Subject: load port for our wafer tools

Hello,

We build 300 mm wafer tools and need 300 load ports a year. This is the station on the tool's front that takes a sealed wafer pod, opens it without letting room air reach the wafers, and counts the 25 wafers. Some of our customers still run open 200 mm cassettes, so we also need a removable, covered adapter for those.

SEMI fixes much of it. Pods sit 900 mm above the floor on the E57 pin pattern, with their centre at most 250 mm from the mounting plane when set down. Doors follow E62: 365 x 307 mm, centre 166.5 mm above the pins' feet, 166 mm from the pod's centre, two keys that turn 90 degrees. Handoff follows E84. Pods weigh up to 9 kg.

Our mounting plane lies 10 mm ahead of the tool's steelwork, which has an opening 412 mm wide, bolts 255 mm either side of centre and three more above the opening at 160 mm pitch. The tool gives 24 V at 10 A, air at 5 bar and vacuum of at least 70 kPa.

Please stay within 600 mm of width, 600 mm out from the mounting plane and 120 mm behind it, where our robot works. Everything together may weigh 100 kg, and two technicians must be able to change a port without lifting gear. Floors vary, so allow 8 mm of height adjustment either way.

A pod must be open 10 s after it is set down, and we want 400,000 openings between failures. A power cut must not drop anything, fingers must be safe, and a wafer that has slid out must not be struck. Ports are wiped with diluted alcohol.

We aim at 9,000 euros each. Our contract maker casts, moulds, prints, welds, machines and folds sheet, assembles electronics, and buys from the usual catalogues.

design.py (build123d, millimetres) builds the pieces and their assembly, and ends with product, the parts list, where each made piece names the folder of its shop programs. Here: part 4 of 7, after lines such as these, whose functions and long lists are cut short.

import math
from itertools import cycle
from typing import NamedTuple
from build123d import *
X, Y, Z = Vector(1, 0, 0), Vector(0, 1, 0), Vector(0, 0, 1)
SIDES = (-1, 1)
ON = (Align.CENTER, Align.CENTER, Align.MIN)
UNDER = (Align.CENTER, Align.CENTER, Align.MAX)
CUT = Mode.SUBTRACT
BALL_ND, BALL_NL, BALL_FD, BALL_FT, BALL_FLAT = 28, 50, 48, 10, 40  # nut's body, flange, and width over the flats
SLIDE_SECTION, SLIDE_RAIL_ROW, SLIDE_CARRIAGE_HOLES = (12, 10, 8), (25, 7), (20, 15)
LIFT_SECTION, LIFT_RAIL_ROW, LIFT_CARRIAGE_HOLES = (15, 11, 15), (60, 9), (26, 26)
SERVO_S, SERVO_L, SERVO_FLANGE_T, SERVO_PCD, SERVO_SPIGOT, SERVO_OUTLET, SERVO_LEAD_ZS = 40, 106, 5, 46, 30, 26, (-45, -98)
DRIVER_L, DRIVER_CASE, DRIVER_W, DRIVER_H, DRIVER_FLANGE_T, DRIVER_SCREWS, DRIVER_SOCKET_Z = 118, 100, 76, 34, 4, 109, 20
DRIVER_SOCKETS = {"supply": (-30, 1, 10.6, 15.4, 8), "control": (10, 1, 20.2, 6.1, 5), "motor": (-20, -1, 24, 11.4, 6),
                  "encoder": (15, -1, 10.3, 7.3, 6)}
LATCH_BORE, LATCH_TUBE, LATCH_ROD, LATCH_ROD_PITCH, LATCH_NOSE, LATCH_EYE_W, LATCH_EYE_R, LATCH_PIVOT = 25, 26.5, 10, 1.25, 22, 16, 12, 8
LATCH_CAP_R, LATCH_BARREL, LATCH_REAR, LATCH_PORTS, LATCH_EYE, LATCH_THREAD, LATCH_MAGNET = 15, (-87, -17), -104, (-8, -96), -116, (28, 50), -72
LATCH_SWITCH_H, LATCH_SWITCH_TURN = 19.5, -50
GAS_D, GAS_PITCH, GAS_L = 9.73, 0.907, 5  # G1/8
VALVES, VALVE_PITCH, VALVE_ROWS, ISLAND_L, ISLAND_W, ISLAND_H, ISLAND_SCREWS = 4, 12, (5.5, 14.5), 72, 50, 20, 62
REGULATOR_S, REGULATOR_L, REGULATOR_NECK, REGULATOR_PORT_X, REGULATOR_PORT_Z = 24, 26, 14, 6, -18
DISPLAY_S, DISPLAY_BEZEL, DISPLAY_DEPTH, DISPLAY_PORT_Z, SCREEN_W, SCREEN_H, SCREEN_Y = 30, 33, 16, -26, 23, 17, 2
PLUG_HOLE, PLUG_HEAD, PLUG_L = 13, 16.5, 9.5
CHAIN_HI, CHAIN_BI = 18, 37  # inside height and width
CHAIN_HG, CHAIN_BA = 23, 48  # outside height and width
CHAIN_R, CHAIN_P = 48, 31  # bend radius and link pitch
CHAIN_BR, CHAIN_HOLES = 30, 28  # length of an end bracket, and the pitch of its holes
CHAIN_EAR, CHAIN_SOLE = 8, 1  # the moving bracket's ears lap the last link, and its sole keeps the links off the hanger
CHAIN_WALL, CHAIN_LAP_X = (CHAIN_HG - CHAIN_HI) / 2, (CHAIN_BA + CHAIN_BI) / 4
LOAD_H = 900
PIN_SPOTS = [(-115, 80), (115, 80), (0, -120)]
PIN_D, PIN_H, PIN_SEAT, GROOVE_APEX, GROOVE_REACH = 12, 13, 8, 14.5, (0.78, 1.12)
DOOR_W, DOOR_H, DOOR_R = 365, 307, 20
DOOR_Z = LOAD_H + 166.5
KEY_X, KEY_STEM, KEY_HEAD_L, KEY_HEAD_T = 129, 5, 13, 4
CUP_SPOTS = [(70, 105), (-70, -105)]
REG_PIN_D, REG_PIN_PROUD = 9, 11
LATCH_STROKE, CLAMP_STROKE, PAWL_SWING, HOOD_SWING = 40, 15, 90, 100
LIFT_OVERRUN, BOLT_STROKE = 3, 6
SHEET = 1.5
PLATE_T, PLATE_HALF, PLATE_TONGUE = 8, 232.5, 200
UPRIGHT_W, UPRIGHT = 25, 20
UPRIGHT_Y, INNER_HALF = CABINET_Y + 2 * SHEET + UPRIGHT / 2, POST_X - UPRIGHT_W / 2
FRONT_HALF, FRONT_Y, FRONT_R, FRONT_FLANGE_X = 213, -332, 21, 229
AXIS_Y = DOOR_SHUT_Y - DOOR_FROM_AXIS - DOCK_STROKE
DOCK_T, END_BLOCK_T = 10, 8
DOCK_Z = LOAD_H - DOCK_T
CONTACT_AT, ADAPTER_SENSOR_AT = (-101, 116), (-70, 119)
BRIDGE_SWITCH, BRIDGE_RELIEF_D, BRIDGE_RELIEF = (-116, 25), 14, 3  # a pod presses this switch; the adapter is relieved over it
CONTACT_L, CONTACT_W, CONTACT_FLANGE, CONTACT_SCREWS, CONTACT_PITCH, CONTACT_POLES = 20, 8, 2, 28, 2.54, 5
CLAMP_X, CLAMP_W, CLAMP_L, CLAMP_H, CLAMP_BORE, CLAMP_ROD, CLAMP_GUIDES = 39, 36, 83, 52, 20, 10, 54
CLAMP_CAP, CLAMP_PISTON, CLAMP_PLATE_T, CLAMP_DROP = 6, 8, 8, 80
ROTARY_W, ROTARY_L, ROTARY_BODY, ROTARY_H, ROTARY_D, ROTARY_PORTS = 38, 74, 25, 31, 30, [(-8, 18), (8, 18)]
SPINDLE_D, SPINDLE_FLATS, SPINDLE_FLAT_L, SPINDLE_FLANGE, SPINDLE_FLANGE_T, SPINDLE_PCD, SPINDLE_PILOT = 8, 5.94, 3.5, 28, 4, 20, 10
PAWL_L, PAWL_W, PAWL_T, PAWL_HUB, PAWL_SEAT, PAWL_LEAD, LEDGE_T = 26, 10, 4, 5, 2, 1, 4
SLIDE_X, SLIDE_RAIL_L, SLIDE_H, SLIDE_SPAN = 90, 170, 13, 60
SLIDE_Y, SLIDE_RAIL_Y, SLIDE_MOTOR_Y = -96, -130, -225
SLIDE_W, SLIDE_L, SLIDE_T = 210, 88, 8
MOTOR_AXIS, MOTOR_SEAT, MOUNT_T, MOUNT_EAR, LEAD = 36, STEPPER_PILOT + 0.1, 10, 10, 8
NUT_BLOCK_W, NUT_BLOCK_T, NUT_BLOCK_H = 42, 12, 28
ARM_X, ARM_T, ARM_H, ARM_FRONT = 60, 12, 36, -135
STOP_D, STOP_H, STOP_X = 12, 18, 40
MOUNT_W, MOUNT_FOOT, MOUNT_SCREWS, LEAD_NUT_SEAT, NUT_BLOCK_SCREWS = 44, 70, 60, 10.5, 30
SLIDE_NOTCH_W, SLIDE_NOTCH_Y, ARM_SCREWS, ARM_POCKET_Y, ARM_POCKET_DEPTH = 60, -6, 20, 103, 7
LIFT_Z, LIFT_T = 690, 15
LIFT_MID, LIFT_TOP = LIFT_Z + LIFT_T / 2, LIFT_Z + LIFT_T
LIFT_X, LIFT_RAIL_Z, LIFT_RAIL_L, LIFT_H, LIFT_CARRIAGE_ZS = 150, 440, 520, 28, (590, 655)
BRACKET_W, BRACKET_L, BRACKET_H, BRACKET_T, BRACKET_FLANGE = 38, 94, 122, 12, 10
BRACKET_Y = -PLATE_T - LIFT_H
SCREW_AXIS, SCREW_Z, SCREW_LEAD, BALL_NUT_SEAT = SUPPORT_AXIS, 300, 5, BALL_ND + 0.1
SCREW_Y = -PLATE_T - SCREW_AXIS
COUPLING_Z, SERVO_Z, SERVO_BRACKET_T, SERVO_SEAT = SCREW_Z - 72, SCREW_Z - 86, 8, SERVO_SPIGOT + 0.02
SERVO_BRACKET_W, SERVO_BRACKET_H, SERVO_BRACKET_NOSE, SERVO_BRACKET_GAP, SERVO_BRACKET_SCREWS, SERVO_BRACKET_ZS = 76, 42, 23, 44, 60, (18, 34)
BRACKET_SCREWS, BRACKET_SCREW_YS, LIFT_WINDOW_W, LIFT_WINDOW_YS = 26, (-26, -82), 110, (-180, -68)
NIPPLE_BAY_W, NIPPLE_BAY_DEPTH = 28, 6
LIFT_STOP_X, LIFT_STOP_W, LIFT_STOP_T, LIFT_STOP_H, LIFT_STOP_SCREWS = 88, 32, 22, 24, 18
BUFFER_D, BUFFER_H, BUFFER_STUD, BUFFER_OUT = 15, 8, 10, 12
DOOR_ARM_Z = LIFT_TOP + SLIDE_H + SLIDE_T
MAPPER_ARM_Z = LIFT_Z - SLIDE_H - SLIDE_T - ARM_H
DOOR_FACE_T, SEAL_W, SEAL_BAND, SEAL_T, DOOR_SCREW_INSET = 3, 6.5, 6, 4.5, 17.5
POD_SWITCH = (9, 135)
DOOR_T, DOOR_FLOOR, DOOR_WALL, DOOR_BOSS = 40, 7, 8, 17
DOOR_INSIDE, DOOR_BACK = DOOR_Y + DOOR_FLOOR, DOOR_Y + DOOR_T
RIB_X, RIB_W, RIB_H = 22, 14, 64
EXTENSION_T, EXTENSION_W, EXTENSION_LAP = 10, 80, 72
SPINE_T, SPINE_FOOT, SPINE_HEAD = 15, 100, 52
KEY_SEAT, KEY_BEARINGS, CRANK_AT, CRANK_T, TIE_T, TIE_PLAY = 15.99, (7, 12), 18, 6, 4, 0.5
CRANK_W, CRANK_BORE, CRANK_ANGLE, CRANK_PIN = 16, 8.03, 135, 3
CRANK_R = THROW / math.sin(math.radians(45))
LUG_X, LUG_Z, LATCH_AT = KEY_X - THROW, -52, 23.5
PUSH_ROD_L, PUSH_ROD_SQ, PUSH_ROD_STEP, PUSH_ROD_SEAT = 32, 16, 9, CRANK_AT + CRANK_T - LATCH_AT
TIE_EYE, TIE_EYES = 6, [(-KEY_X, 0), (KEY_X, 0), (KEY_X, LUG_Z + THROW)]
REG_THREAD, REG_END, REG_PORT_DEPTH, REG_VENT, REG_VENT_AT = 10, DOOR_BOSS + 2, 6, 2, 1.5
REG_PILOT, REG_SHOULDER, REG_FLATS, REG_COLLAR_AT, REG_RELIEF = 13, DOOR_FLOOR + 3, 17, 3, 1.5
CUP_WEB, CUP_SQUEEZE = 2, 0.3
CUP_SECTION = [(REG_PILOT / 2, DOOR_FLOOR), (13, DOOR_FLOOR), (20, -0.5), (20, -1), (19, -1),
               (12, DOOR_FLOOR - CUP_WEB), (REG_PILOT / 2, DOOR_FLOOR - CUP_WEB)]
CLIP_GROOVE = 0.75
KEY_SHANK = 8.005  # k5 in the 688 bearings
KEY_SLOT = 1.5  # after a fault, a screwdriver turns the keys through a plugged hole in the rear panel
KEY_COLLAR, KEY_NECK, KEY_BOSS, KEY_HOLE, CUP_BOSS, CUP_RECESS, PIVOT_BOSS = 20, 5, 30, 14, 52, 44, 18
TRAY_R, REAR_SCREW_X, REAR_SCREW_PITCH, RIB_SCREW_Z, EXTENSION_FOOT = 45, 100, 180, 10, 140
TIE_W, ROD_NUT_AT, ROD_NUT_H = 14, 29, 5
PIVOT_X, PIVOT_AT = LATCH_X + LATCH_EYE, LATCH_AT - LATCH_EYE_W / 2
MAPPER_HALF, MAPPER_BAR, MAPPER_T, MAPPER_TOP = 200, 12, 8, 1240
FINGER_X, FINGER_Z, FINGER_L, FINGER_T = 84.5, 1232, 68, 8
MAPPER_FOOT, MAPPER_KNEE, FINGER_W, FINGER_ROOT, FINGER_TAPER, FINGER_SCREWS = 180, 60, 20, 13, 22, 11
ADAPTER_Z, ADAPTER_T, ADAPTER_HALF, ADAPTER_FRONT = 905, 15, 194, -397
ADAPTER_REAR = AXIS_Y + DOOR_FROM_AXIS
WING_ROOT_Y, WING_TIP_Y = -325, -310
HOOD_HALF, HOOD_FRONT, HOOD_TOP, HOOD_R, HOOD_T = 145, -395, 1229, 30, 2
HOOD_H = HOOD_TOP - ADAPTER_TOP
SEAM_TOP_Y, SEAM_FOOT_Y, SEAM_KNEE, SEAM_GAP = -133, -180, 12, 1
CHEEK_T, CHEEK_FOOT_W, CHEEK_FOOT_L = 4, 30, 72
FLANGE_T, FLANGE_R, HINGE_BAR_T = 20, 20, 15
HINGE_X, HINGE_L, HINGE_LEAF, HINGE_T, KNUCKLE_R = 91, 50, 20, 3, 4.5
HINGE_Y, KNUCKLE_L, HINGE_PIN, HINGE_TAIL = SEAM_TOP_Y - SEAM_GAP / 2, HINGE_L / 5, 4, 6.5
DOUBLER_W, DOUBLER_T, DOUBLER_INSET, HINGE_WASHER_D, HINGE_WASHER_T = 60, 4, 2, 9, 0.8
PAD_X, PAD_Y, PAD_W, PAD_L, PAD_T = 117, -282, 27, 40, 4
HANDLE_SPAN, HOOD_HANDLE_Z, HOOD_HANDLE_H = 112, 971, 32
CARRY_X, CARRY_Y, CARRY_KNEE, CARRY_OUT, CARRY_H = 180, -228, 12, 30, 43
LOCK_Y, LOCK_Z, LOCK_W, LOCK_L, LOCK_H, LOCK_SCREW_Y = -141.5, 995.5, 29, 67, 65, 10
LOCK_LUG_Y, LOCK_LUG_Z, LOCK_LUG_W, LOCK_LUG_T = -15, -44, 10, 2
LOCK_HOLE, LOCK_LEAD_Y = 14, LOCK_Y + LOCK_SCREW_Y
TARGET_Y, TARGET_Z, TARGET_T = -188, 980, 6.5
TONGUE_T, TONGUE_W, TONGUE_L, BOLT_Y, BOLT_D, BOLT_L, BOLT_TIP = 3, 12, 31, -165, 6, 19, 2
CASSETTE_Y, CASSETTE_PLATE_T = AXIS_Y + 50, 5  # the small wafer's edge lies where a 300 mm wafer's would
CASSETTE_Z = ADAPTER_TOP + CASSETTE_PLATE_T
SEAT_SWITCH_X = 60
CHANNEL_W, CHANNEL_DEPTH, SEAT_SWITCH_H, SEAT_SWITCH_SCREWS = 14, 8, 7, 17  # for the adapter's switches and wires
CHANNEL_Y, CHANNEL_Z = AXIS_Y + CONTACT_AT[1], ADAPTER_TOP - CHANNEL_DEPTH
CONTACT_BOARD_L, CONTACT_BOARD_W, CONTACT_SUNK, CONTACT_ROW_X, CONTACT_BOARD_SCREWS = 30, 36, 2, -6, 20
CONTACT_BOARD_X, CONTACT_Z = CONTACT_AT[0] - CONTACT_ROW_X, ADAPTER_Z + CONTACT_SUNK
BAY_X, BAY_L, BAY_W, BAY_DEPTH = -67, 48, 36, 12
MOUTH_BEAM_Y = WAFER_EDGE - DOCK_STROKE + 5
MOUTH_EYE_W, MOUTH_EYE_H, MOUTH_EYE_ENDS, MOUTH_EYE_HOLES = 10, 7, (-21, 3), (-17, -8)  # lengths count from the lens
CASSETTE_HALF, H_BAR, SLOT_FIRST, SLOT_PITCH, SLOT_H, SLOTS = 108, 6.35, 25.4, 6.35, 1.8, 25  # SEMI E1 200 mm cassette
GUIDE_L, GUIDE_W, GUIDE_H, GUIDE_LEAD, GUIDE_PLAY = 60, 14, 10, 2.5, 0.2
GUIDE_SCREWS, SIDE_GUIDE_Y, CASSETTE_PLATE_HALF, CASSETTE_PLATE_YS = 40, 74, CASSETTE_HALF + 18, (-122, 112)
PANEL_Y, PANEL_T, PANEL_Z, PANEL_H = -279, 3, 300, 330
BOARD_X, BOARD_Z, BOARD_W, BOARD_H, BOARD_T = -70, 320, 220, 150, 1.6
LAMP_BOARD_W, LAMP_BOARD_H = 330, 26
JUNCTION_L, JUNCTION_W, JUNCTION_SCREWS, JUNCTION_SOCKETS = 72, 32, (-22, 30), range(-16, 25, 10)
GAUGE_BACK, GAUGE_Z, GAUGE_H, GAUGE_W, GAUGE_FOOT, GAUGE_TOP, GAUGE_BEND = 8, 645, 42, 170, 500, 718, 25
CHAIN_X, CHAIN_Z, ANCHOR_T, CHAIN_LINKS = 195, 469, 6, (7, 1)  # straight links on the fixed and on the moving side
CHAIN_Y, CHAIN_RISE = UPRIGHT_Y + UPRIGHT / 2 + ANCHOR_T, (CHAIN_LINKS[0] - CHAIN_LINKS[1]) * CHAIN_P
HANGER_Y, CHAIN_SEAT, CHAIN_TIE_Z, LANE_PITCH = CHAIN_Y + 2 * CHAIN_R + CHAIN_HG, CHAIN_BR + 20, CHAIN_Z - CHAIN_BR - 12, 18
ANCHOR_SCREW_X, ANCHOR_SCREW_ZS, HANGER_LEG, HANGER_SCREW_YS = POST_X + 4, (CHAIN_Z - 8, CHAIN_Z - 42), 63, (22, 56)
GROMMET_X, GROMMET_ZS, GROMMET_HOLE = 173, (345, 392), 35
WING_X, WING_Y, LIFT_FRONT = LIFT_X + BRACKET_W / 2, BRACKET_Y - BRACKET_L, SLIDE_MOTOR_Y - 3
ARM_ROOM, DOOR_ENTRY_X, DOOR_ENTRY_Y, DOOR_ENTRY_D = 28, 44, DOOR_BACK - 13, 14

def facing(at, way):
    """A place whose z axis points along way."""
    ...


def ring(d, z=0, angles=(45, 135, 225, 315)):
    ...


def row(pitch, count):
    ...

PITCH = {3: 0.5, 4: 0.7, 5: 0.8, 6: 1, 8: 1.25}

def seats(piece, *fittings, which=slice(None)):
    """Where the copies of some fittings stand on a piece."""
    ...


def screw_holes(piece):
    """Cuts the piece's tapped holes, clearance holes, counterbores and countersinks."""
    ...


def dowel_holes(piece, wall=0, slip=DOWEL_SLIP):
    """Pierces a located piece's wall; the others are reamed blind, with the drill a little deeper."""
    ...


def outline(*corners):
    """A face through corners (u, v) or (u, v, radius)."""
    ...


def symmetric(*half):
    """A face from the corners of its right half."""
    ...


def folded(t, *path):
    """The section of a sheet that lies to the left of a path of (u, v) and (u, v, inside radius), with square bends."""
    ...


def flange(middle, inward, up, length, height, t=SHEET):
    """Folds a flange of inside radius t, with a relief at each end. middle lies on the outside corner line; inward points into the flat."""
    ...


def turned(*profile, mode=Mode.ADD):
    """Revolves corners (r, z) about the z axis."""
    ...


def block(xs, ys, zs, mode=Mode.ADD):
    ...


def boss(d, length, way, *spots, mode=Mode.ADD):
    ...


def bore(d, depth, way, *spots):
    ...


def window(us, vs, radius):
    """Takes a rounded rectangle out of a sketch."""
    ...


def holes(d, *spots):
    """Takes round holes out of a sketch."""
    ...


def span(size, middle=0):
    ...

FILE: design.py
def make_clamp_rod():
    piston = -CLAMP_CAP - CLAMP_STROKE
    with BuildPart() as rod:
        block(span(CLAMP_W - 6), span(CLAMP_L - 2), (-CLAMP_DROP, CLAMP_PLATE_T - CLAMP_DROP))
        boss(CLAMP_ROD, CLAMP_DROP + piston, -Z, *[(0, y, piston) for y in row(CLAMP_GUIDES / 2, 3)])
        boss(CLAMP_BORE - 0.1, CLAMP_PISTON, -Z, (0, 0, piston))
        screw_holes("Clamp rod")
    return rod.part


def make_rotary_actuator():
    with BuildPart() as body:
        Box(ROTARY_W, ROTARY_L, ROTARY_BODY, align=ON)
        chamfer(body.edges().filter_by(Axis.Y), 1)
        bore(20.04, ROTARY_BODY, Z, (0, 0, 5))
        bore(5, 5, -Y, *[(x, ROTARY_L / 2, z) for x, z in ROTARY_PORTS])
        boss(7, 5, -Y, *[(x, -ROTARY_L / 2, z) for x, z in ROTARY_PORTS])  # stop screws that set the two ends of the turn
        screw_holes("Rotary actuator")
    return body.part


def make_rotary_table():
    with BuildPart() as table:
        turned((0, 5), (10, 5), (10, ROTARY_BODY + 0.5), (ROTARY_D / 2, ROTARY_BODY + 0.5), (ROTARY_D / 2, ROTARY_H),
               (SPINDLE_PILOT / 2 + 0.5, ROTARY_H), (SPINDLE_PILOT / 2, ROTARY_H - 0.5), (SPINDLE_PILOT / 2, ROTARY_H - 3), (0, ROTARY_H - 3))
        screw_holes("Rotary table")
    return table.part


def make_spring_contacts():
    poles = [(x, 0, 0) for x in row(CONTACT_PITCH, CONTACT_POLES)]
    with BuildPart() as contacts:
        with BuildSketch():
            SlotOverall(CONTACT_L, CONTACT_W)
        extrude(amount=DOCK_T)
        with BuildSketch():
            SlotCenterToCenter(CONTACT_SCREWS, CONTACT_W + 1)
        extrude(amount=-CONTACT_FLANGE)
        boss(1.2, CONTACT_Z - DOCK_Z, Z, *poles)
        boss(1.6, CONTACT_FLANGE + 3, -Z, *poles)  # solder cups
        screw_holes("Spring contacts")
    return contacts.part


def make_adapter_sensor():
    """Feeds the spring contacts while the metal adapter covers them, and else the switch by which a pod bridges the hood's interlock."""
    with BuildPart() as sensor:
        turned((0, -20), (6, -20), (6, 0), (7.5, 0), (7.5, 2), (7, 2.5), (0, 2.5))
    return sensor.part


# ---------------------------------------------------------------- Slides and lift

def rail_section(width, waist, height, play=0):
    w, n = width / 2 + play, waist / 2 + play
    return Plane.XZ * symmetric((w, 0), (w, 0.45 * height), (n, 0.58 * height), (n, 0.68 * height), (w, 0.8 * height), (w, height + play))


def profile_rail(section, length, pitch, count, hole, head, sink):
    with BuildPart() as rail:
        extrude(rail_section(*section), amount=length / 2, both=True)
        with Locations(*[(0, y, section[2]) for y in row(pitch, count)]):
            CounterBoreHole(hole / 2, head / 2, sink)
    return rail.part


def carriage(piece, section, width, steel, length, gap, height, nipple=False):
    with BuildPart() as car:
        block(span(width), span(steel), (gap, height))
        block(span(width - 1), span(length), (gap, height - 0.6))  # end caps with wipers
        if nipple:
            with Locations(facing((0, -length / 2, height - 6), -Y)):  # grease nipple
                add(Solid.revolve(Plane.XZ * outline((0, 0), (3, 0), (3, 2), (1.5, 2), (1.5, 3), (2.3, 4), (1.2, 5.5), (0, 5.5)), 360, Axis.Z))
        extrude(rail_section(*section, 0.15), amount=length, both=True, mode=CUT)
        screw_holes(piece)
    return car.part


def make_slide_rail():
    return profile_rail(SLIDE_SECTION, SLIDE_RAIL_L, *SLIDE_RAIL_ROW, 3.5, 6, 4.5)


def make_slide_carriage():
    return carriage("Slide carriage", SLIDE_SECTION, 27, 21.7, 34.7, 3, SLIDE_H)


def make_lift_rail():
    return profile_rail(LIFT_SECTION, LIFT_RAIL_L, *LIFT_RAIL_ROW, 4.5, 7.5, 5.3)


def make_lift_carriage():
    return carriage("Lift carriage", LIFT_SECTION, 34, 39.4, 61.4, 4.3, LIFT_H, nipple=True)


def make_motor_mount():
    with BuildPart() as mount:
        with BuildSketch(Plane.XZ):
            add(symmetric((MOUNT_FOOT / 2, 0), (MOUNT_FOOT / 2, MOUNT_EAR), (MOUNT_W / 2, MOUNT_EAR, 3.5),
                          (MOUNT_W / 2, MOTOR_AXIS + MOUNT_W / 2, 3)))
            holes(MOTOR_SEAT, (0, MOTOR_AXIS))  # NEMA 17 pilot
        extrude(amount=-MOUNT_T)
        screw_holes("Motor mount")
    return mount.part


def make_slide_plate():
    """The notch lets a grease gun reach the ball nut."""
    with BuildPart() as plate:
        with BuildSketch():
            RectangleRounded(SLIDE_W, SLIDE_L, 3)
            window(span(SLIDE_NOTCH_W), (SLIDE_NOTCH_Y, SLIDE_L), 8)
        extrude(amount=SLIDE_T)
        screw_holes("Slide plate")
    return plate.part


def make_nut_block():
    with BuildPart() as holder:
        block(span(NUT_BLOCK_W), (0, NUT_BLOCK_T), (0, NUT_BLOCK_H))
        bore(LEAD_NUT_SEAT, NUT_BLOCK_T, Y, (0, 0, MOTOR_AXIS - SLIDE_H - SLIDE_T))
        screw_holes("Nut block")
    return holder.part


def make_slide_arm():
    """Passes through a slot of the port plate; hoses and wires run along its edge, and a pocket lightens it."""
    with BuildPart() as arm:
        block(span(ARM_T), (ARM_FRONT - SLIDE_Y, DOOR_BACK - SLIDE_Y), (0, ARM_H))
        with BuildSketch(Plane.YZ.offset(ARM_T / 2)):
            with Locations((ARM_POCKET_Y, ARM_H / 2)):
                RectangleRounded(DOOR_BACK - SLIDE_Y - SLIDE_SPAN, ARM_H / 2, 6)
        extrude(amount=-ARM_POCKET_DEPTH, mode=CUT)
        screw_holes("Slide arm")
    return arm.part


def make_end_stop():
    with BuildPart() as stop:
        Cylinder(STOP_D / 2, STOP_H, align=ON)
        screw_holes("End stop")
    return stop.part


def make_lift_stop():
    """Carries a buffer; a pair of them takes the lift at either end."""
    with BuildPart() as stop:
        block(span(LIFT_STOP_W), (BUFFER_OUT - LIFT_STOP_T, BUFFER_OUT), (-LIFT_STOP_H, 0))
        screw_holes("Lift stop")
    return stop.part


def make_lift_buffer():
    with BuildPart() as buffer:
        turned((0, -BUFFER_STUD), (2, -BUFFER_STUD), (2, 0), (BUFFER_D / 2, 0), (BUFFER_D / 2, BUFFER_H, 1), (0, BUFFER_H))
    return buffer.part


def make_lift_bracket():
    with BuildPart() as bracket:
        with BuildSketch(Plane.YZ):
            add(outline((0, 0), (-BRACKET_L, 0), (-BRACKET_L, -BRACKET_FLANGE), (-BRACKET_T, -BRACKET_FLANGE, 6),
                        (-BRACKET_T, -BRACKET_H), (0, -BRACKET_H)))
        extrude(amount=BRACKET_W / 2, both=True)
        with BuildSketch(Plane.YZ):  # rib
            add(outline((0, 0), (-BRACKET_L, -BRACKET_FLANGE), (-BRACKET_T, -BRACKET_H)))
        extrude(amount=BRACKET_T / 2, both=True)
        screw_holes("Lift bracket")
    return bracket.part

def make_lift_base():
    half = SLIDE_W / 2
    with BuildPart() as base:
        with BuildSketch():
            add(symmetric((half, LIFT_FRONT, 6), (half, WING_Y, 10), (WING_X, WING_Y), (WING_X, BRACKET_Y),
                          (half, BRACKET_Y, 10), (half, -PLATE_T - 3)))
            window(span(LIFT_WINDOW_W), LIFT_WINDOW_YS, 10)
            holes(BALL_NUT_SEAT, (0, SCREW_Y))
        extrude(amount=LIFT_T)
        with BuildSketch():  # room for the grease nipple and the gun's coupler
            with Locations((0, SCREW_Y - BALL_FLAT / 2 + 1)):
                RectangleRounded(NIPPLE_BAY_W, NIPPLE_BAY_W, 8, align=(Align.CENTER, Align.MAX))
        extrude(amount=NIPPLE_BAY_DEPTH, mode=CUT)
        screw_holes("Lift base")
    return base.part


def make_screw_circlip():
    with BuildPart() as clip:
        turned((4.8, 0), (6.6, 0), (6.6, 1), (4.8, 1))
        block(span(2), (0, 7), (0, 1), CUT)
    return clip.part


def make_coupling():
    with BuildPart() as coupling:
        turned((4, 0), (12.5, 0), (12.5, 32), (5, 32), (5, 21), (7, 21), (7, 11), (4, 11))
        for z in row(2.5, 4):  # bellows
            turned((8, 15.4 + z), (13, 15.4 + z), (13, 16.6 + z), (8, 16.6 + z), mode=CUT)
        for zs in ((0, 8), (24, 32)):  # slits of the clamp hubs
            block(span(1), (-13, 0), zs, CUT)
    return coupling.part


def make_servo_bracket():
    t, top, front = SERVO_BRACKET_T, SERVO_BRACKET_H, -SERVO_BRACKET_NOSE
    with BuildPart() as bracket:
        with BuildSketch(Plane.YZ):
            add(outline((front, 0), (SCREW_AXIS, 0), (SCREW_AXIS, top), (SCREW_AXIS - t, top), (SCREW_AXIS - t, t), (front, t)))
        extrude(amount=SERVO_BRACKET_W / 2, both=True)
        block(span(SERVO_BRACKET_GAP), (0, SCREW_AXIS), (t, top), CUT)  # room for the coupling
        bore(SERVO_SEAT, t, Z, (0, 0, 0))  # H7 seat of the motor's spigot
        screw_holes("Servo bracket")
    return bracket.part


def make_servo_motor():
    with BuildPart() as motor:
        Box(SERVO_S, SERVO_S, SERVO_L, align=UNDER)
        chamfer(motor.edges().filter_by(Axis.Z), 2.4)
        bore(9, SERVO_L, -Z, *ring(SERVO_PCD, -SERVO_FLANGE_T))
        boss(34, 11, -Z, (0, 0, -SERVO_L))  # encoder cover
        Cylinder(SERVO_SPIGOT / 2, 2.5, align=ON)
        for z in SERVO_LEAD_ZS:  # cable outlets
            block(span(12), (-SERVO_OUTLET, -SERVO_S / 2), span(8, z))
        bore(8.2, 68, -Z, (0, 0, 2.5))
        screw_holes("Servo motor")
    return motor.part


def make_servo_shaft():
    with BuildPart() as shaft:
        turned((0, -65.3), (4, -65.3), (4, 24.6), (3.6, 25), (0, 25))
    return shaft.part


def make_drag_chain():
    """The links and the fixed bracket, with the bend on top. Its origin lies at the top of that bracket, where the links begin."""
    legs = [(CHAIN_HG / 2 + 2 * CHAIN_R * k, CHAIN_RISE * k) for k in (0, 1)]
    middle, top, bend = CHAIN_HG / 2 + CHAIN_R, CHAIN_LINKS[0] * CHAIN_P, round(math.pi * CHAIN_R / CHAIN_P)
    with BuildPart() as chain:
        for high, wide, mode in ((CHAIN_HG, CHAIN_BA, Mode.ADD), (CHAIN_HI, CHAIN_BI, CUT)):
            with BuildSketch(Plane.YZ):
                with Locations((middle, top)):
                    Circle(CHAIN_R + high / 2)
                    Circle(CHAIN_R - high / 2, mode=CUT)
                    Rectangle(4 * CHAIN_R, 2 * CHAIN_R, align=(Align.CENTER, Align.MAX), mode=CUT)
                for (y, foot), tail in zip(legs, (CHAIN_BR, CHAIN_EAR)):
                    with Locations((y, top)):
                        Rectangle(high, top - foot + tail, align=(Align.CENTER, Align.MAX))
            extrude(amount=wide / 2, both=True, mode=mode)
        block(span(CHAIN_BI), (CHAIN_WALL, CHAIN_HG), (-CHAIN_BR, 0), CUT)  # the bracket is open for its screws
        for xs in (span(CHAIN_BI), *[(s * (CHAIN_LAP_X - 0.1), s * CHAIN_BA) for s in SIDES]):  # the last link ends in two ears
            block(xs, span(CHAIN_HG, legs[1][0]), span(3 * CHAIN_EAR, CHAIN_RISE), CUT)
        for (y, foot), links in zip(legs, CHAIN_LINKS):
            for k in range(links):  # windows between the cross bars
                block(span(CHAIN_BI), span(CHAIN_HG, y), span(0.55 * CHAIN_P, foot + (k + 0.5) * CHAIN_P), CUT)
            for side in SIDES:  # the links' pins
                bore(10, 0.8, X * -side, *[(side * CHAIN_BA / 2, y, foot + k * CHAIN_P) for k in range(links + 1)])
        with Locations(*[Pos(0, middle, top) * Rot(180 * (k + 0.5) / bend, 0, 0) * Pos(0, CHAIN_R, 0) for k in range(bend)]):
            Box(CHAIN_BI, 1.5 * CHAIN_HG, 0.45 * CHAIN_P, mode=CUT)
        screw_holes("Drag chain")
    return chain.part


def make_chain_end_bracket():
    """The chain's moving end."""
    with BuildPart() as bracket:
        with BuildSketch(Plane.YZ):
            add(outline((CHAIN_SOLE, -CHAIN_BR), (CHAIN_SOLE, CHAIN_EAR), (-CHAIN_HG, CHAIN_EAR, CHAIN_EAR), (-CHAIN_HG, -CHAIN_BR)))
        extrude(amount=CHAIN_BA / 2, both=True)
        block(span(CHAIN_BI), (-CHAIN_HG, -CHAIN_WALL), (-CHAIN_BR, CHAIN_EAR), CUT)
        for s in SIDES:
            block((s * (CHAIN_BI / 2 - 0.1), s * CHAIN_LAP_X), (-CHAIN_HG, CHAIN_SOLE), span(3 * CHAIN_EAR), CUT)
        screw_holes("Chain end bracket")
    return bracket.part


def make_chain_anchor():
    with BuildPart() as anchor:
        with BuildSketch(Plane.XZ):
            with Locations((-CHAIN_BA / 2, -CHAIN_SEAT)):
                RectangleRounded(PLATE_HALF - CHAIN_X + CHAIN_BA / 2, CHAIN_SEAT, 3, align=Align.MIN)
        extrude(amount=ANCHOR_T)
        screw_holes("Chain anchor")
    return anchor.part


def make_chain_hanger():
    with BuildPart() as hanger:
        extrude(folded(PANEL_T, (0, HANGER_LEG), (0, 0, 4), (CHAIN_X + CHAIN_BA / 2 - WING_X, 0)),
                amount=LIFT_TOP - CHAIN_Z - CHAIN_RISE + CHAIN_SEAT, dir=-Z)
        screw_holes("Chain hanger")
    return hanger.part


# ---------------------------------------------------------------- Port door and mapper

def make_door_body():
    """Milled from the back into a tray, with bosses for keys, cups and cylinder, and two ribs for the extension."""
    half, low = DOOR_W / 2 - DOOR_WALL, DOOR_WALL - DOOR_H / 2
    rib_top = RIB_H - DOOR_H / 2
    keys = [(s * KEY_X, 0) for s in SIDES]
    at = lambda spots, depth: [(x, depth, z) for x, z in spots]
    with BuildPart() as body:
        with BuildSketch(Plane.XZ.offset(-DOOR_T)):
            RectangleRounded(DOOR_W, DOOR_H, DOOR_R)
        extrude(amount=DOOR_T - DOOR_FACE_T)
        with BuildSketch(Plane.XZ.offset(-DOOR_T)):
            add(symmetric((RIB_X - RIB_W / 2, low, 7), (RIB_X - RIB_W / 2, rib_top, 5), (RIB_X + RIB_W / 2, rib_top, 5), (RIB_X + RIB_W / 2, low, 7),
                          (half, low, TRAY_R), (half, -low, TRAY_R)))
        extrude(amount=DOOR_T - DOOR_FLOOR, mode=CUT)
        boss(KEY_BOSS, DOOR_BOSS - DOOR_FLOOR, Y, *at(keys, DOOR_FLOOR))
        boss(CUP_BOSS, DOOR_BOSS - DOOR_FLOOR, Y, *at(CUP_SPOTS, DOOR_FLOOR))
        boss(PIVOT_BOSS, PIVOT_AT - DOOR_FLOOR, Y, (PIVOT_X, DOOR_FLOOR, LUG_Z))
        bore(KEY_HOLE, DOOR_BOSS, Y, *at(keys, 0))
        bore(KEY_SEAT, DOOR_BOSS, Y, *at(keys, KEY_BEARINGS[0]))  # N7 seats of the 688 bearings; the shoulder takes the pod door's pull
        bore(CUP_RECESS, DOOR_FLOOR, Y, *at(CUP_SPOTS, 0))
        bore(REG_PILOT, REG_SHOULDER, Y, *at(CUP_SPOTS, 0))  # H7 seats of the registration pins
        bore(DOOR_ENTRY_D, DOOR_WALL, Z, *seats("Door body", "Cable bush"))  # ways in for wires and hoses
        screw_holes("Door body")
        dowel_holes("Door body")
    return body.part


def make_door_face():
    with BuildPart() as face:
        with BuildSketch(Plane.XZ):
            RectangleRounded(DOOR_W - 2 * SEAL_W, DOOR_H - 2 * SEAL_W, DOOR_R - SEAL_W)
            holes(KEY_COLLAR + 1, *[(s * KEY_X, 0) for s in SIDES])
            holes(CUP_RECESS, *CUP_SPOTS)
            holes(12, POD_SWITCH)
        extrude(amount=-DOOR_FACE_T)
        screw_holes("Door face")
    return face.part


def make_door_seal():
    """Shuts in the pod door's dirty outer face. Soft EPDM foam: squeezed by a third, at 4 kPa, it takes 31 N of the dock drive's 90."""
    with BuildPart() as seal:
        with BuildSketch(Plane.XZ):
            RectangleRounded(DOOR_W, DOOR_H, DOOR_R)
            window(span(DOOR_W - 2 * SEAL_BAND), span(DOOR_H - 2 * SEAL_BAND), DOOR_R - SEAL_BAND)
        extrude(amount=SEAL_T)
    return seal.part


def make_door_rear_panel():
    with BuildPart() as panel:
        with BuildSketch(Plane.XZ):
            RectangleRounded(DOOR_W, DOOR_H, DOOR_R)
            window(span(EXTENSION_W + 1), span(2 * EXTENSION_LAP + 1, -DOOR_H / 2), 6)
            holes(PLUG_HOLE, (KEY_X, 0))
        extrude(amount=-SHEET)
        screw_holes("Door rear panel")
    return panel.part


def make_door_extension():
    """The spine on its front keeps the door from leaning away under the seal's push."""
    sill, foot = DOOR_Z - DOOR_H / 2 - DOOR_ARM_Z, EXTENSION_FOOT / 2
    with BuildPart() as extension:
        with BuildSketch(Plane.XZ):
            add(symmetric((foot, 0, 4), (foot, ARM_H), (EXTENSION_W / 2, sill - 10, 20), (EXTENSION_W / 2, sill + EXTENSION_LAP, 6)))
        extrude(amount=-EXTENSION_T)
        with BuildSketch(Plane.XZ):
            add(symmetric((SPINE_FOOT / 2, 0), (SPINE_HEAD / 2, sill - 1, 6)))
        extrude(amount=SPINE_T)
        screw_holes("Door extension")
        dowel_holes("Door extension", EXTENSION_T)
    return extension.part


def make_vacuum_cup():
    with BuildPart() as cup:
        turned(*CUP_SECTION)
    return cup.part


def make_registration_pin():
    """SEMI E62 pin. Tightened by its hexagon collar, the pilot bottoms in its seat with the cup's web squeezed by a set amount.
    Vacuum comes up its middle and out through the cross hole."""
    r, pilot, crest, seat = REG_PIN_D / 2, REG_PILOT / 2 - 0.01, REG_THREAD / 2, DOOR_FLOOR - CUP_WEB + CUP_SQUEEZE
    root, start = crest - 0.7, REG_SHOULDER + REG_RELIEF
    with BuildPart() as pin:
        turned((0, -REG_PIN_PROUD), (r, -REG_PIN_PROUD, 3), (r, seat), (pilot, seat), (pilot, REG_SHOULDER), (root, REG_SHOULDER),
               (root, start), (crest, start), (crest, REG_END - 0.7), (root, REG_END), (0, REG_END))
        with BuildSketch(Plane.XY.offset(REG_COLLAR_AT)):
            RegularPolygon(REG_FLATS / 2, 6, major_radius=False, rotation=30)
        extrude(amount=seat - REG_COLLAR_AT)
        bore(5, REG_PORT_DEPTH, -Z, (0, 0, REG_END))  # tapped M5
        bore(5 - PITCH[5], REG_END, -Z, (0, 0, REG_END))
        bore(REG_VENT, REG_PIN_D + 2, X, (-r - 1, 0, REG_VENT_AT))
    return pin.part


def make_latch_key():
    """SEMI E62 T key; the collar closes its hole against dust."""
    groove, front, r = CRANK_AT + CRANK_T, KEY_BEARINGS[0], KEY_SHANK / 2
    tail = groove + 3
    with BuildPart() as key:
        turned((0, -KEY_NECK), (KEY_STEM / 2, -KEY_NECK), (KEY_STEM / 2, 0), (KEY_COLLAR / 2, 0),
               (KEY_COLLAR / 2, 2.5), (r + 1, 2.5), (r + 1, front), (r, front),
               (r, groove), (r - 1, groove), (r - 1, groove + CLIP_GROOVE), (r, groove + CLIP_GROOVE), (r, tail - 0.5), (r - 0.5, tail), (0, tail))
        with BuildSketch(Plane.XY.offset(-KEY_NECK)):
            Circle(KEY_HEAD_L / 2)
            Rectangle(KEY_STEM, 2 * KEY_HEAD_L, mode=Mode.INTERSECT)
        extrude(amount=-KEY_HEAD_T)
        with Locations(Rot(0, 0, CRANK_ANGLE) * facing((0, 0, CRANK_AT + CRANK_T / 2), Y)):  # for the crank's pin
            Cylinder(CRANK_PIN / 2, CRANK_W, mode=CUT)
        block(span(KEY_SHANK), span(KEY_SLOT), (tail - KEY_SLOT, tail), CUT)
    return key.part


def make_key_bearing_outer():
    with BuildPart() as race:
        turned((5.5, 0), (8, 0), (8, 5), (5.5, 5))
    return race.part


def make_key_bearing_inner():
    with BuildPart() as race:
        turned((4, 0), (5.3, 0), (5.3, 5), (4, 5))
    return race.part


def make_key_crank():
    with BuildPart() as crank:
        with BuildSketch():
            with Locations((CRANK_R / 2 - 1, 0)):
                SlotCenterToCenter(CRANK_R - 2, CRANK_W)
        extrude(amount=CRANK_T)
        Cylinder(5.2, 1, align=UNDER)  # bears on the inner ring
        bore(CRANK_BORE, CRANK_T + 1, Z, (0, 0, -1))
        bore(CRANK_PIN, CRANK_W, Y, (0, -CRANK_W / 2, CRANK_T / 2))
        screw_holes("Key crank")
    return crank.part


def make_crank_pin():
    r = CRANK_PIN / 2
    with BuildPart() as pin:
        turned((r - 0.6, 0), (r - 0.2, 0), (r, 0.6), (r, CRANK_W - 0.6), (r - 0.2, CRANK_W), (r - 0.6, CRANK_W))
        block((0, r), span(0.36), (0, CRANK_W), CUT)
    return pin.part


def make_tie_rod():
    edge = TIE_W / 2
    end, toe = KEY_X + edge, TIE_EYES[-1][1] - edge
    with BuildPart() as rod:
        with BuildSketch(Plane.XZ):
            add(outline((-end, edge, 6), (-end, -edge, 6), (end - TIE_W, -edge, 10), (end - TIE_W, toe, 6), (end, toe, 6), (end, edge, 6)))
            holes(TIE_EYE, *TIE_EYES)  # reamed H7
        extrude(amount=-TIE_T)
    return rod.part


def make_push_rod():
    with BuildPart() as rod:
        block((-PUSH_ROD_L, TIE_W / 2), span(PUSH_ROD_SQ), span(PUSH_ROD_SQ))
        block((-PUSH_ROD_STEP, TIE_W), span(PUSH_ROD_SQ), (PUSH_ROD_SEAT, PUSH_ROD_SQ), CUT)  # the tie rod lies in this step
        screw_holes("Push rod")
    return rod.part


def make_latch_cylinder():
    (rear, front), r, tube, gland = LATCH_BARREL, LATCH_CAP_R, LATCH_TUBE / 2, LATCH_ROD / 2 + 0.1
    with BuildPart() as body:
        turned((0, LATCH_REAR), (r, LATCH_REAR), (r, rear), (tube, rear), (tube, front), (r, front), (r, 0), (LATCH_NOSE / 2, 0),
               (LATCH_NOSE / 2, LATCH_NOSE), (gland, LATCH_NOSE), (gland, front), (LATCH_BORE / 2, front), (LATCH_BORE / 2, rear), (0, rear))
        with BuildSketch(Plane.YZ):  # rear eye
            add(symmetric((LATCH_EYE_R, LATCH_REAR), (LATCH_EYE_R, LATCH_EYE - LATCH_EYE_R, LATCH_EYE_R - 0.5)))
            holes(LATCH_PIVOT, (0, LATCH_EYE))
        extrude(amount=LATCH_EYE_W / 2 - 0.1, both=True)
        bore(GAS_D, GAS_L + 2, -Y, *[(0, r, z) for z in LATCH_PORTS])
    return body.part


def make_latch_rod():
    (rear, front), tip, piston, r = LATCH_BARREL, LATCH_THREAD[1], LATCH_BORE / 2 - 0.1, LATCH_ROD / 2
    with BuildPart() as rod:
        turned((0, rear), (piston, rear), (piston, front - LATCH_STROKE), (r, front - LATCH_STROKE), (r, tip), (0, tip))
    return rod.part


def make_latch_switch():
    """Clipped to the barrel."""
    with BuildPart() as switch:
        Cylinder(LATCH_TUBE / 2 + 1.25, 8)
        block((-LATCH_SWITCH_H, 0), span(6), span(20))
        Cylinder(LATCH_TUBE / 2, 20, mode=CUT)
        block((4.5, LATCH_CAP_R), span(2 * LATCH_CAP_R), span(20), CUT)
    return switch.part


def make_mapper_frame():
    """Surrounds the port door and carries the two fingers over it."""
    top, knee = MAPPER_TOP - MAPPER_ARM_Z, DOOR_Z - DOOR_H / 2 - MAPPER_KNEE - MAPPER_ARM_Z
    inner = MAPPER_HALF - MAPPER_BAR
    with BuildPart() as frame:
        with BuildSketch(Plane.XZ):
            add(symmetric((MAPPER_FOOT / 2, 0, 10), (MAPPER_HALF, knee, 30), (MAPPER_HALF, top, 10)))
            add(symmetric((MAPPER_FOOT / 2 - 10, ARM_H, 10), (inner, knee + 10, 30), (inner, 2 * FINGER_Z - MAPPER_TOP - MAPPER_ARM_Z, 10)), mode=CUT)
        extrude(amount=-MAPPER_T)
        screw_holes("Mapper frame")
    return frame.part


def make_mapper_finger():
    with BuildPart() as finger:
        with BuildSketch():
            add(symmetric((FINGER_W / 2, 0), (FINGER_W / 2, -FINGER_ROOT), (FINGER_T / 2, -FINGER_TAPER, 10), (FINGER_T / 2, -FINGER_L, 2)))
        extrude(amount=FINGER_T / 2, both=True)
        screw_holes("Mapper finger")
    return finger.part


# ---------------------------------------------------------------- Adapter

def make_adapter_base():
    """Its underside is a pod's: three radial 90 degree grooves to SEMI E57, and a slot with a ledge for the pawl."""
    deep = LOAD_H + GROOVE_APEX - ADAPTER_Z
    with BuildPart() as base:
        with BuildSketch():
            with Locations((0, -AXIS_Y)):
                add(symmetric((HOOD_HALF + 1, ADAPTER_FRONT, 5), (HOOD_HALF + 1, WING_ROOT_Y, 5),
                              (ADAPTER_HALF, WING_TIP_Y, 3), (ADAPTER_HALF, ADAPTER_REAR)))
            SlotOverall(PAWL_L + 3, PAWL_W + 2, rotation=90, mode=CUT)
        extrude(amount=ADAPTER_T)
        bore(PAWL_L + 6, ADAPTER_T, Z, (0, 0, LEDGE_T))
        bore(BRIDGE_RELIEF_D, BRIDGE_RELIEF, Z, (*BRIDGE_SWITCH, 0))
        with BuildSketch(Plane.XY.offset(ADAPTER_T)):  # channels under the cassette plate
            with Locations((BAY_X, CONTACT_AT[1])):
                SlotOverall(HOOD_HALF - CHEEK_T - 1 - BAY_X, CHANNEL_W, align=(Align.MIN, Align.CENTER))
            with Locations(*[(s * SEAT_SWITCH_X, CONTACT_AT[1] + CHANNEL_W / 4) for s in SIDES]):
                RectangleRounded(CHANNEL_W, CHANNEL_Y - CASSETTE_Y + 22, 5, align=(Align.CENTER, Align.MAX))
            with Locations((0, CONTACT_AT[1])):
                RectangleRounded(CHANNEL_W, MOUTH_BEAM_Y - CHANNEL_Y + 6, 5, align=(Align.CENTER, Align.MIN))
        extrude(amount=-CHANNEL_DEPTH, mode=CUT)
        with BuildSketch(Plane.XY.offset(ADAPTER_T)):
            with Locations((BAY_X, CONTACT_AT[1])):
                RectangleRounded(BAY_L, BAY_W, 5)
        extrude(amount=-BAY_DEPTH, mode=CUT)
        with BuildSketch():
            with Locations((CONTACT_BOARD_X, CONTACT_AT[1])):
                RectangleRounded(CONTACT_BOARD_L + 3, CONTACT_BOARD_W + 3, 3.5)
        extrude(amount=CONTACT_SUNK + BOARD_T, mode=CUT)
        for spot in map(Vector, PIN_SPOTS):
            start, end = (spot * share for share in GROOVE_REACH)
            extrude(Plane(start, Z.cross(spot), spot) * outline((-deep, 0), (deep, 0), (0, deep)), amount=(end - start).length, mode=CUT)
            with Locations(*[Plane(at, Z.cross(spot), Z) for at in (start, end)]):
                Cone(deep, 0, deep, align=ON, mode=CUT)
        screw_holes("Adapter base")
    return base.part


def make_seat_switch():
    with BuildPart() as switch:
        Box(10, SEAT_SWITCH_SCREWS + 9, SEAT_SWITCH_H, align=ON)
        turned((0, 0), (2, 0), (2, CASSETTE_Z - CHANNEL_Z, 1), (0, CASSETTE_Z - CHANNEL_Z))
        screw_holes("Seat switch")
    return switch.part


def make_slide_out_sensor():
    """Looks up through the cassette plate at a reflector under the hinge bar."""
    with BuildPart() as sensor:
        block(span(MOUTH_EYE_W), MOUTH_EYE_ENDS, (0, MOUTH_EYE_H))
        fillet(sensor.edges().filter_by(Axis.Z), 1)
        boss(4, 0.5, Z, (0, 0, MOUTH_EYE_H))
        screw_holes("Slide-out sensor")
    return sensor.part


def cheek(piece, s):
    top, foot = SEAM_TOP_Y - ADAPTER_REAR, SEAM_FOOT_Y - ADAPTER_REAR
    with BuildPart() as side:
        extrude(Plane.YZ * outline((0, 0), (0, HOOD_H), (top, HOOD_H), (foot, SEAM_KNEE), (foot, 0)), amount=-s * CHEEK_T)
        flange((-s * CHEEK_T, foot + CHEEK_FOOT_L / 2, 0), Z, X * s, CHEEK_FOOT_L, CHEEK_FOOT_W, CHEEK_T)
        if s > 0:  # for the interlock's lead
            bore(LOCK_HOLE, CHEEK_T, X, *seats(piece, "Cheek bush"))
        screw_holes(piece)
    return side.part


def make_cheek_right():
    return cheek("Cheek right", 1)


def make_cheek_left():
    return cheek("Cheek left", -1)


def make_adapter_flange():
    """Widens the hood to a pod's flange, so that it shuts the port's window."""
    width = ADAPTER_HALF - HOOD_HALF
    with BuildPart() as wing:
        extrude(Plane.XZ * outline((0, 0), (width, 0), (width, HOOD_H, FLANGE_R), (0, HOOD_H)), amount=FLANGE_T / 2, both=True)
        screw_holes("Adapter flange")
    return wing.part


def make_hinge_bar():
    with BuildPart() as bar:
        block(span(2 * (HOOD_HALF - CHEEK_T)), (SEAM_TOP_Y - ADAPTER_REAR, 0), (-HINGE_BAR_T, 0))
        screw_holes("Hinge bar")
    return bar.part


def make_hood_shell():
    """Top and front are folded from one sheet, and the sides are welded to it."""
    top, foot = SEAM_TOP_Y - SEAM_GAP - HOOD_FRONT, SEAM_FOOT_Y - SEAM_GAP - HOOD_FRONT
    with BuildPart() as shell:
        extrude(Plane.YZ * folded(HOOD_T, (top, HOOD_H), (0, HOOD_H, HOOD_R - HOOD_T), (0, 0)), amount=HOOD_HALF - HOOD_T, both=True)
        for s in SIDES:
            extrude(Plane.YZ.offset(s * (HOOD_HALF - HOOD_T / 2))
                    * outline((0, 0), (foot, 0), (foot, SEAM_KNEE), (top, HOOD_H), (0, HOOD_H, HOOD_R)), amount=HOOD_T / 2, both=True)
        screw_holes("Hood shell")
    return shell.part


def make_hood_doubler():
    """Bonded under the top with epoxy, it takes the hinges' moment when the hood is pushed against its stop"""
    with BuildPart() as doubler:
        Box(2 * (HOOD_HALF - HOOD_T - 1), DOUBLER_W, DOUBLER_T, align=UNDER)
        screw_holes("Hood doubler")
    return doubler.part


def make_hood_pad():
    with BuildPart() as pad:
        with BuildSketch():
            RectangleRounded(PAD_W, PAD_L, 3)
        extrude(amount=PAD_T)
        screw_holes("Hood pad")
    return pad.part


def hinge_leaf(way, knuckles):
    """A leaf that lies toward way along y, with its share of five knuckles."""
    block(span(HINGE_L), (way * (KNUCKLE_R + 0.4), way * HINGE_LEAF), (0, HINGE_T))
    for x in row(2 * KNUCKLE_L, knuckles):
        xs = span(KNUCKLE_L - 0.2, x)
        block(xs, (0, way * (KNUCKLE_R + 1)), (0, HINGE_T))
        boss(2 * KNUCKLE_R, xs[1] - xs[0], X, (xs[0], 0, KNUCKLE_R))


def make_hinge_fixed_leaf():
    with BuildPart() as leaf:
        hinge_leaf(1, 3)
        for x in row(2 * KNUCKLE_L, 2):  # notches for the other leaf's tails
            block(span(KNUCKLE_L + 0.2, x), (0, HINGE_TAIL + 1.6), (0, HINGE_T), CUT)
        boss(HINGE_PIN, HINGE_L - 1, X, (0.5 - HINGE_L / 2, 0, KNUCKLE_R))
        screw_holes("Hinge fixed leaf")
    return leaf.part


def make_hinge_moving_leaf():
    """With the hood wide open, a tail on each knuckle lies flat on the hinge bar."""
    with BuildPart() as leaf:
        hinge_leaf(-1, 2)
        with BuildSketch(*[Plane.YZ.offset(x) for x in row(2 * KNUCKLE_L, 2)]):
            with Locations(Pos(0, KNUCKLE_R) * Rot(0, 0, HOOD_SWING)):
                add(outline((0, -HINGE_T), (HINGE_TAIL / 2, -KNUCKLE_R), (HINGE_TAIL, -KNUCKLE_R), (HINGE_TAIL, -HINGE_T), (HINGE_T, HINGE_T)))
        extrude(amount=KNUCKLE_L / 2 - 0.1, both=True)
        bore(HINGE_PIN + 0.04, HINGE_L, X, (-HINGE_L / 2, 0, KNUCKLE_R))
        screw_holes("Hinge moving leaf")
    return leaf.part


def bow_handle(piece, d, bend, *path):
    with BuildPart() as handle:
        with BuildLine() as line:
            FilletPolyline(*path, radius=bend)
        with BuildSketch(Plane(path[0])):
            Circle(d / 2)
        sweep(path=line.wire())
        boss(14, 2, Z, path[0], path[-1])
        screw_holes(piece)
    return handle.part


def make_hood_handle():
    a, b = span(HANDLE_SPAN)
    return bow_handle("Hood handle", 8, 10, (a, 0, 0), (a, 0, HOOD_HANDLE_H), (b, 0, HOOD_HANDLE_H), (b, 0, 0))


def make_carry_handle():
    a, b = span(HANDLE_SPAN)
    return bow_handle("Carry handle", 10, 10, (0, a, 0), (0, a, CARRY_KNEE), (CARRY_OUT, a, CARRY_H),
                      (CARRY_OUT, b, CARRY_H), (0, b, CARRY_KNEE), (0, b, 0))


def make_hood_interlock():
    way_in = TARGET_Z - LOCK_Z
    with BuildPart() as lock:
        block((1, LOCK_W), span(LOCK_L), span(LOCK_H))
        chamfer(lock.edges(), 0.8)
        block((0, 1), (-15, 30), span(LOCK_H - 6))  # mounting pad
        block((0, LOCK_LUG_T), span(LOCK_LUG_W, LOCK_LUG_Y), (LOCK_LUG_Z - LOCK_LUG_W / 2, 5 - LOCK_H / 2))  # lug for a third screw
        block((0, 4.5), span(10.2, LOCK_SCREW_Y), span(4.9), CUT)  # socket
        block(span(TONGUE_T + 1, TARGET_T - TONGUE_T / 2), (-LOCK_L / 2, TARGET_Y + TONGUE_L + 1 - LOCK_Y),
              span(TONGUE_W + 6, way_in + 2), CUT)  # the tongue rises as it swings out
        bore(BOLT_D + 0.1, BOLT_L + BOLT_STROKE, X, (BOLT_TIP, BOLT_Y - LOCK_Y, way_in))
        screw_holes("Hood interlock")
    return lock.part


def make_interlock_bolt():
    with BuildPart() as bolt:
        Cylinder(BOLT_D / 2, BOLT_L, align=ON)
        chamfer(bolt.edges().sort_by(Axis.Z)[0], 0.5)
    return bolt.part


def make_interlock_target():
    with BuildPart() as target:
        block((0, TARGET_T), span(16), span(40))
        fillet(target.edges().filter_by(Axis.X), 2)
        with BuildSketch(Plane.YZ.offset(TARGET_T)):  # tongue
            RectangleRounded(TONGUE_L, TONGUE_W, 3, align=(Align.MIN, Align.CENTER))
            holes(BOLT_D + 0.6, (BOLT_Y - TARGET_Y, 0))
        extrude(amount=-TONGUE_T)
        screw_holes("Interlock target")
    return target.part


def make_cassette_plate():
    with BuildPart() as plate:
        with BuildSketch():
            add(symmetric(*[(CASSETTE_PLATE_HALF, y, 6) for y in CASSETTE_PLATE_YS]))
            holes(6, *[(s * SEAT_SWITCH_X, 0) for s in SIDES], (0, MOUTH_BEAM_Y - CASSETTE_Y))
        extrude(amount=CASSETTE_PLATE_T)
        screw_holes("Cassette plate")
    return plate.part


def make_cassette_guide():
    with BuildPart() as guide:
        Box(GUIDE_L, GUIDE_W, GUIDE_H, align=ON)
        chamfer(guide.edges().filter_by(Axis.X).group_by(Axis.Z)[-1], GUIDE_LEAD)
        screw_holes("Cassette guide")
    return guide.part


def make_cassette():
    """Open 200 mm cassette, standing on its H-bar end."""
    with BuildPart() as cassette:
        with BuildSketch():
            add(outline((CASSETTE_HALF, 103), (94, 103), (94, -15), (56, -78), (56, -116), (62, -116), (62, -92), (CASSETTE_HALF, -36)))
            mirror(about=Plane.YZ)
        extrude(amount=203)
        with BuildSketch(*[Plane.XY.offset(SLOT_FIRST + k * SLOT_PITCH) for k in range(SLOTS)]):
            with Locations((0, 60)):
                SlotCenterToCenter(120, 202, rotation=90)
        extrude(amount=SLOT_H / 2, both=True, mode=CUT)
        block(span(2 * CASSETTE_HALF), span(H_BAR), (0, 16))
        block(span(2 * CASSETTE_HALF), (-30, 50), (199, 203))
    return cassette.part


def make_wafer():
    with BuildPart() as wafer:
        with BuildSketch():
            Circle(100)
            add(outline((0, -99), (-2, -101), (2, -101)), mode=CUT)
        extrude(amount=0.725)
    return wafer.part


# ---------------------------------------------------------------- Controls, sensors and fittings

def cross_panel(y, height, bend):
    """A channel whose legs lie between the uprights."""
    half, depth = INNER_HALF, UPRIGHT_Y + UPRIGHT / 2 - y
    extrude(folded(PANEL_T, (-half, depth), (-half, 0, bend), (half, 0, bend), (half, depth)), amount=height / 2, both=True)


def make_electrics_plate():
    with BuildPart() as plate:
        cross_panel(PANEL_Y, PANEL_H, 4)
        bore(GROMMET_HOLE, PANEL_T, Y, *seats("Electrics plate", "Grommet"))
        screw_holes("Electrics plate")
    return plate.part


def make_grommet():
    r = GROMMET_HOLE / 2
    with BuildPart() as grommet:
        turned((14, -2.5, 1.5), (r + 3.5, -2.5, 1.5), (r + 3.5, 0), (r, 0), (r, PANEL_T), (r + 1.2, PANEL_T),
               (r - 0.5, PANEL_T + 3.5), (14, PANEL_T + 3.5, 1.5))
    return grommet.part


def make_cable_bush(hole, length):
    r = hole / 2
    with BuildPart() as bush:
        turned((r - 1, -1.5, 0.8), (r + 1.5, -1.5), (r + 1.5, 0), (r, 0), (r, length), (r - 1, length, 0.8))
    return bush.part


def make_gauge_panel():
    """Carries the displays, the regulators and their hoses, so that the front cover comes off without them"""
    with BuildPart() as panel:
        cross_panel(FRONT_Y + GAUGE_BACK, GAUGE_H, GAUGE_BEND)
        with BuildSketch(Plane.XZ):
            with Locations((0, GAUGE_FOOT - GAUGE_Z)):
                RectangleRounded(GAUGE_W, GAUGE_TOP - GAUGE_FOOT, 5, align=(Align.CENTER, Align.MIN))
        extrude(amount=-PANEL_T)
        for seat in seats("Gauge panel", "Pressure display"):
            block(span(DISPLAY_S + 0.4, seat.X), (0, PANEL_T), span(DISPLAY_S + 0.4, seat.Z), CUT)
        bore(REGULATOR_NECK + 0.5, PANEL_T, Y, *seats("Gauge panel", "Regulator nut"))
        screw_holes("Gauge panel")
    return panel.part


def bare_board(piece, width, height):
    with BuildPart() as board:
        Box(width, height, BOARD_T, align=ON)
        screw_holes(piece)
    return board.part


def make_controller_board():
    return bare_board("Controller board", BOARD_W, BOARD_H)


def make_lamp_board():
    return bare_board("Lamp board", LAMP_BOARD_W, LAMP_BOARD_H)


def make_junction_board():
    return bare_board("Junction board", JUNCTION_L, JUNCTION_W)


def make_contact_board():
    """Five gilt pads on its underside meet the stage's spring contacts."""
    return bare_board("Contact board", CONTACT_BOARD_L, CONTACT_BOARD_W)


def make_servo_driver():
    with BuildPart() as driver:
        Box(DRIVER_L, DRIVER_W, DRIVER_FLANGE_T, align=ON)
        Box(DRIVER_CASE, DRIVER_W, DRIVER_H, align=ON)
        for x, side, width, height, depth in DRIVER_SOCKETS.values():
            block(span(width, x), span(2 * depth, side * DRIVER_W / 2), span(height, DRIVER_SOCKET_Z), CUT)
        screw_holes("Servo driver")
    return driver.part

def make_valve_island():
    """Valves for vacuum, keys, clamp and pawl on one base, with push-in ports and exhaust throttles.
    The three air valves have a coil for each position and a detent, and stay as they are without current."""
    inlet, *stations, exhaust = row(VALVE_PITCH, VALVES + 2)
    with BuildPart() as island:
        Box(ISLAND_L, ISLAND_W, ISLAND_H, align=ON)
        for x in stations:
            block(span(10, x), (-42, ISLAND_W / 2), (ISLAND_H, ISLAND_H + 18))
        bore(4, 12, -Y, *[(x, ISLAND_W / 2, z) for x in stations for z in VALVE_ROWS])
        bore(6, 12, -Y, *[(inlet, ISLAND_W / 2, z) for z in VALVE_ROWS])
        boss(10, 16, -Y, (exhaust, -ISLAND_W / 2, ISLAND_H / 2))  # silencer
        screw_holes("Valve island")
    return island.part
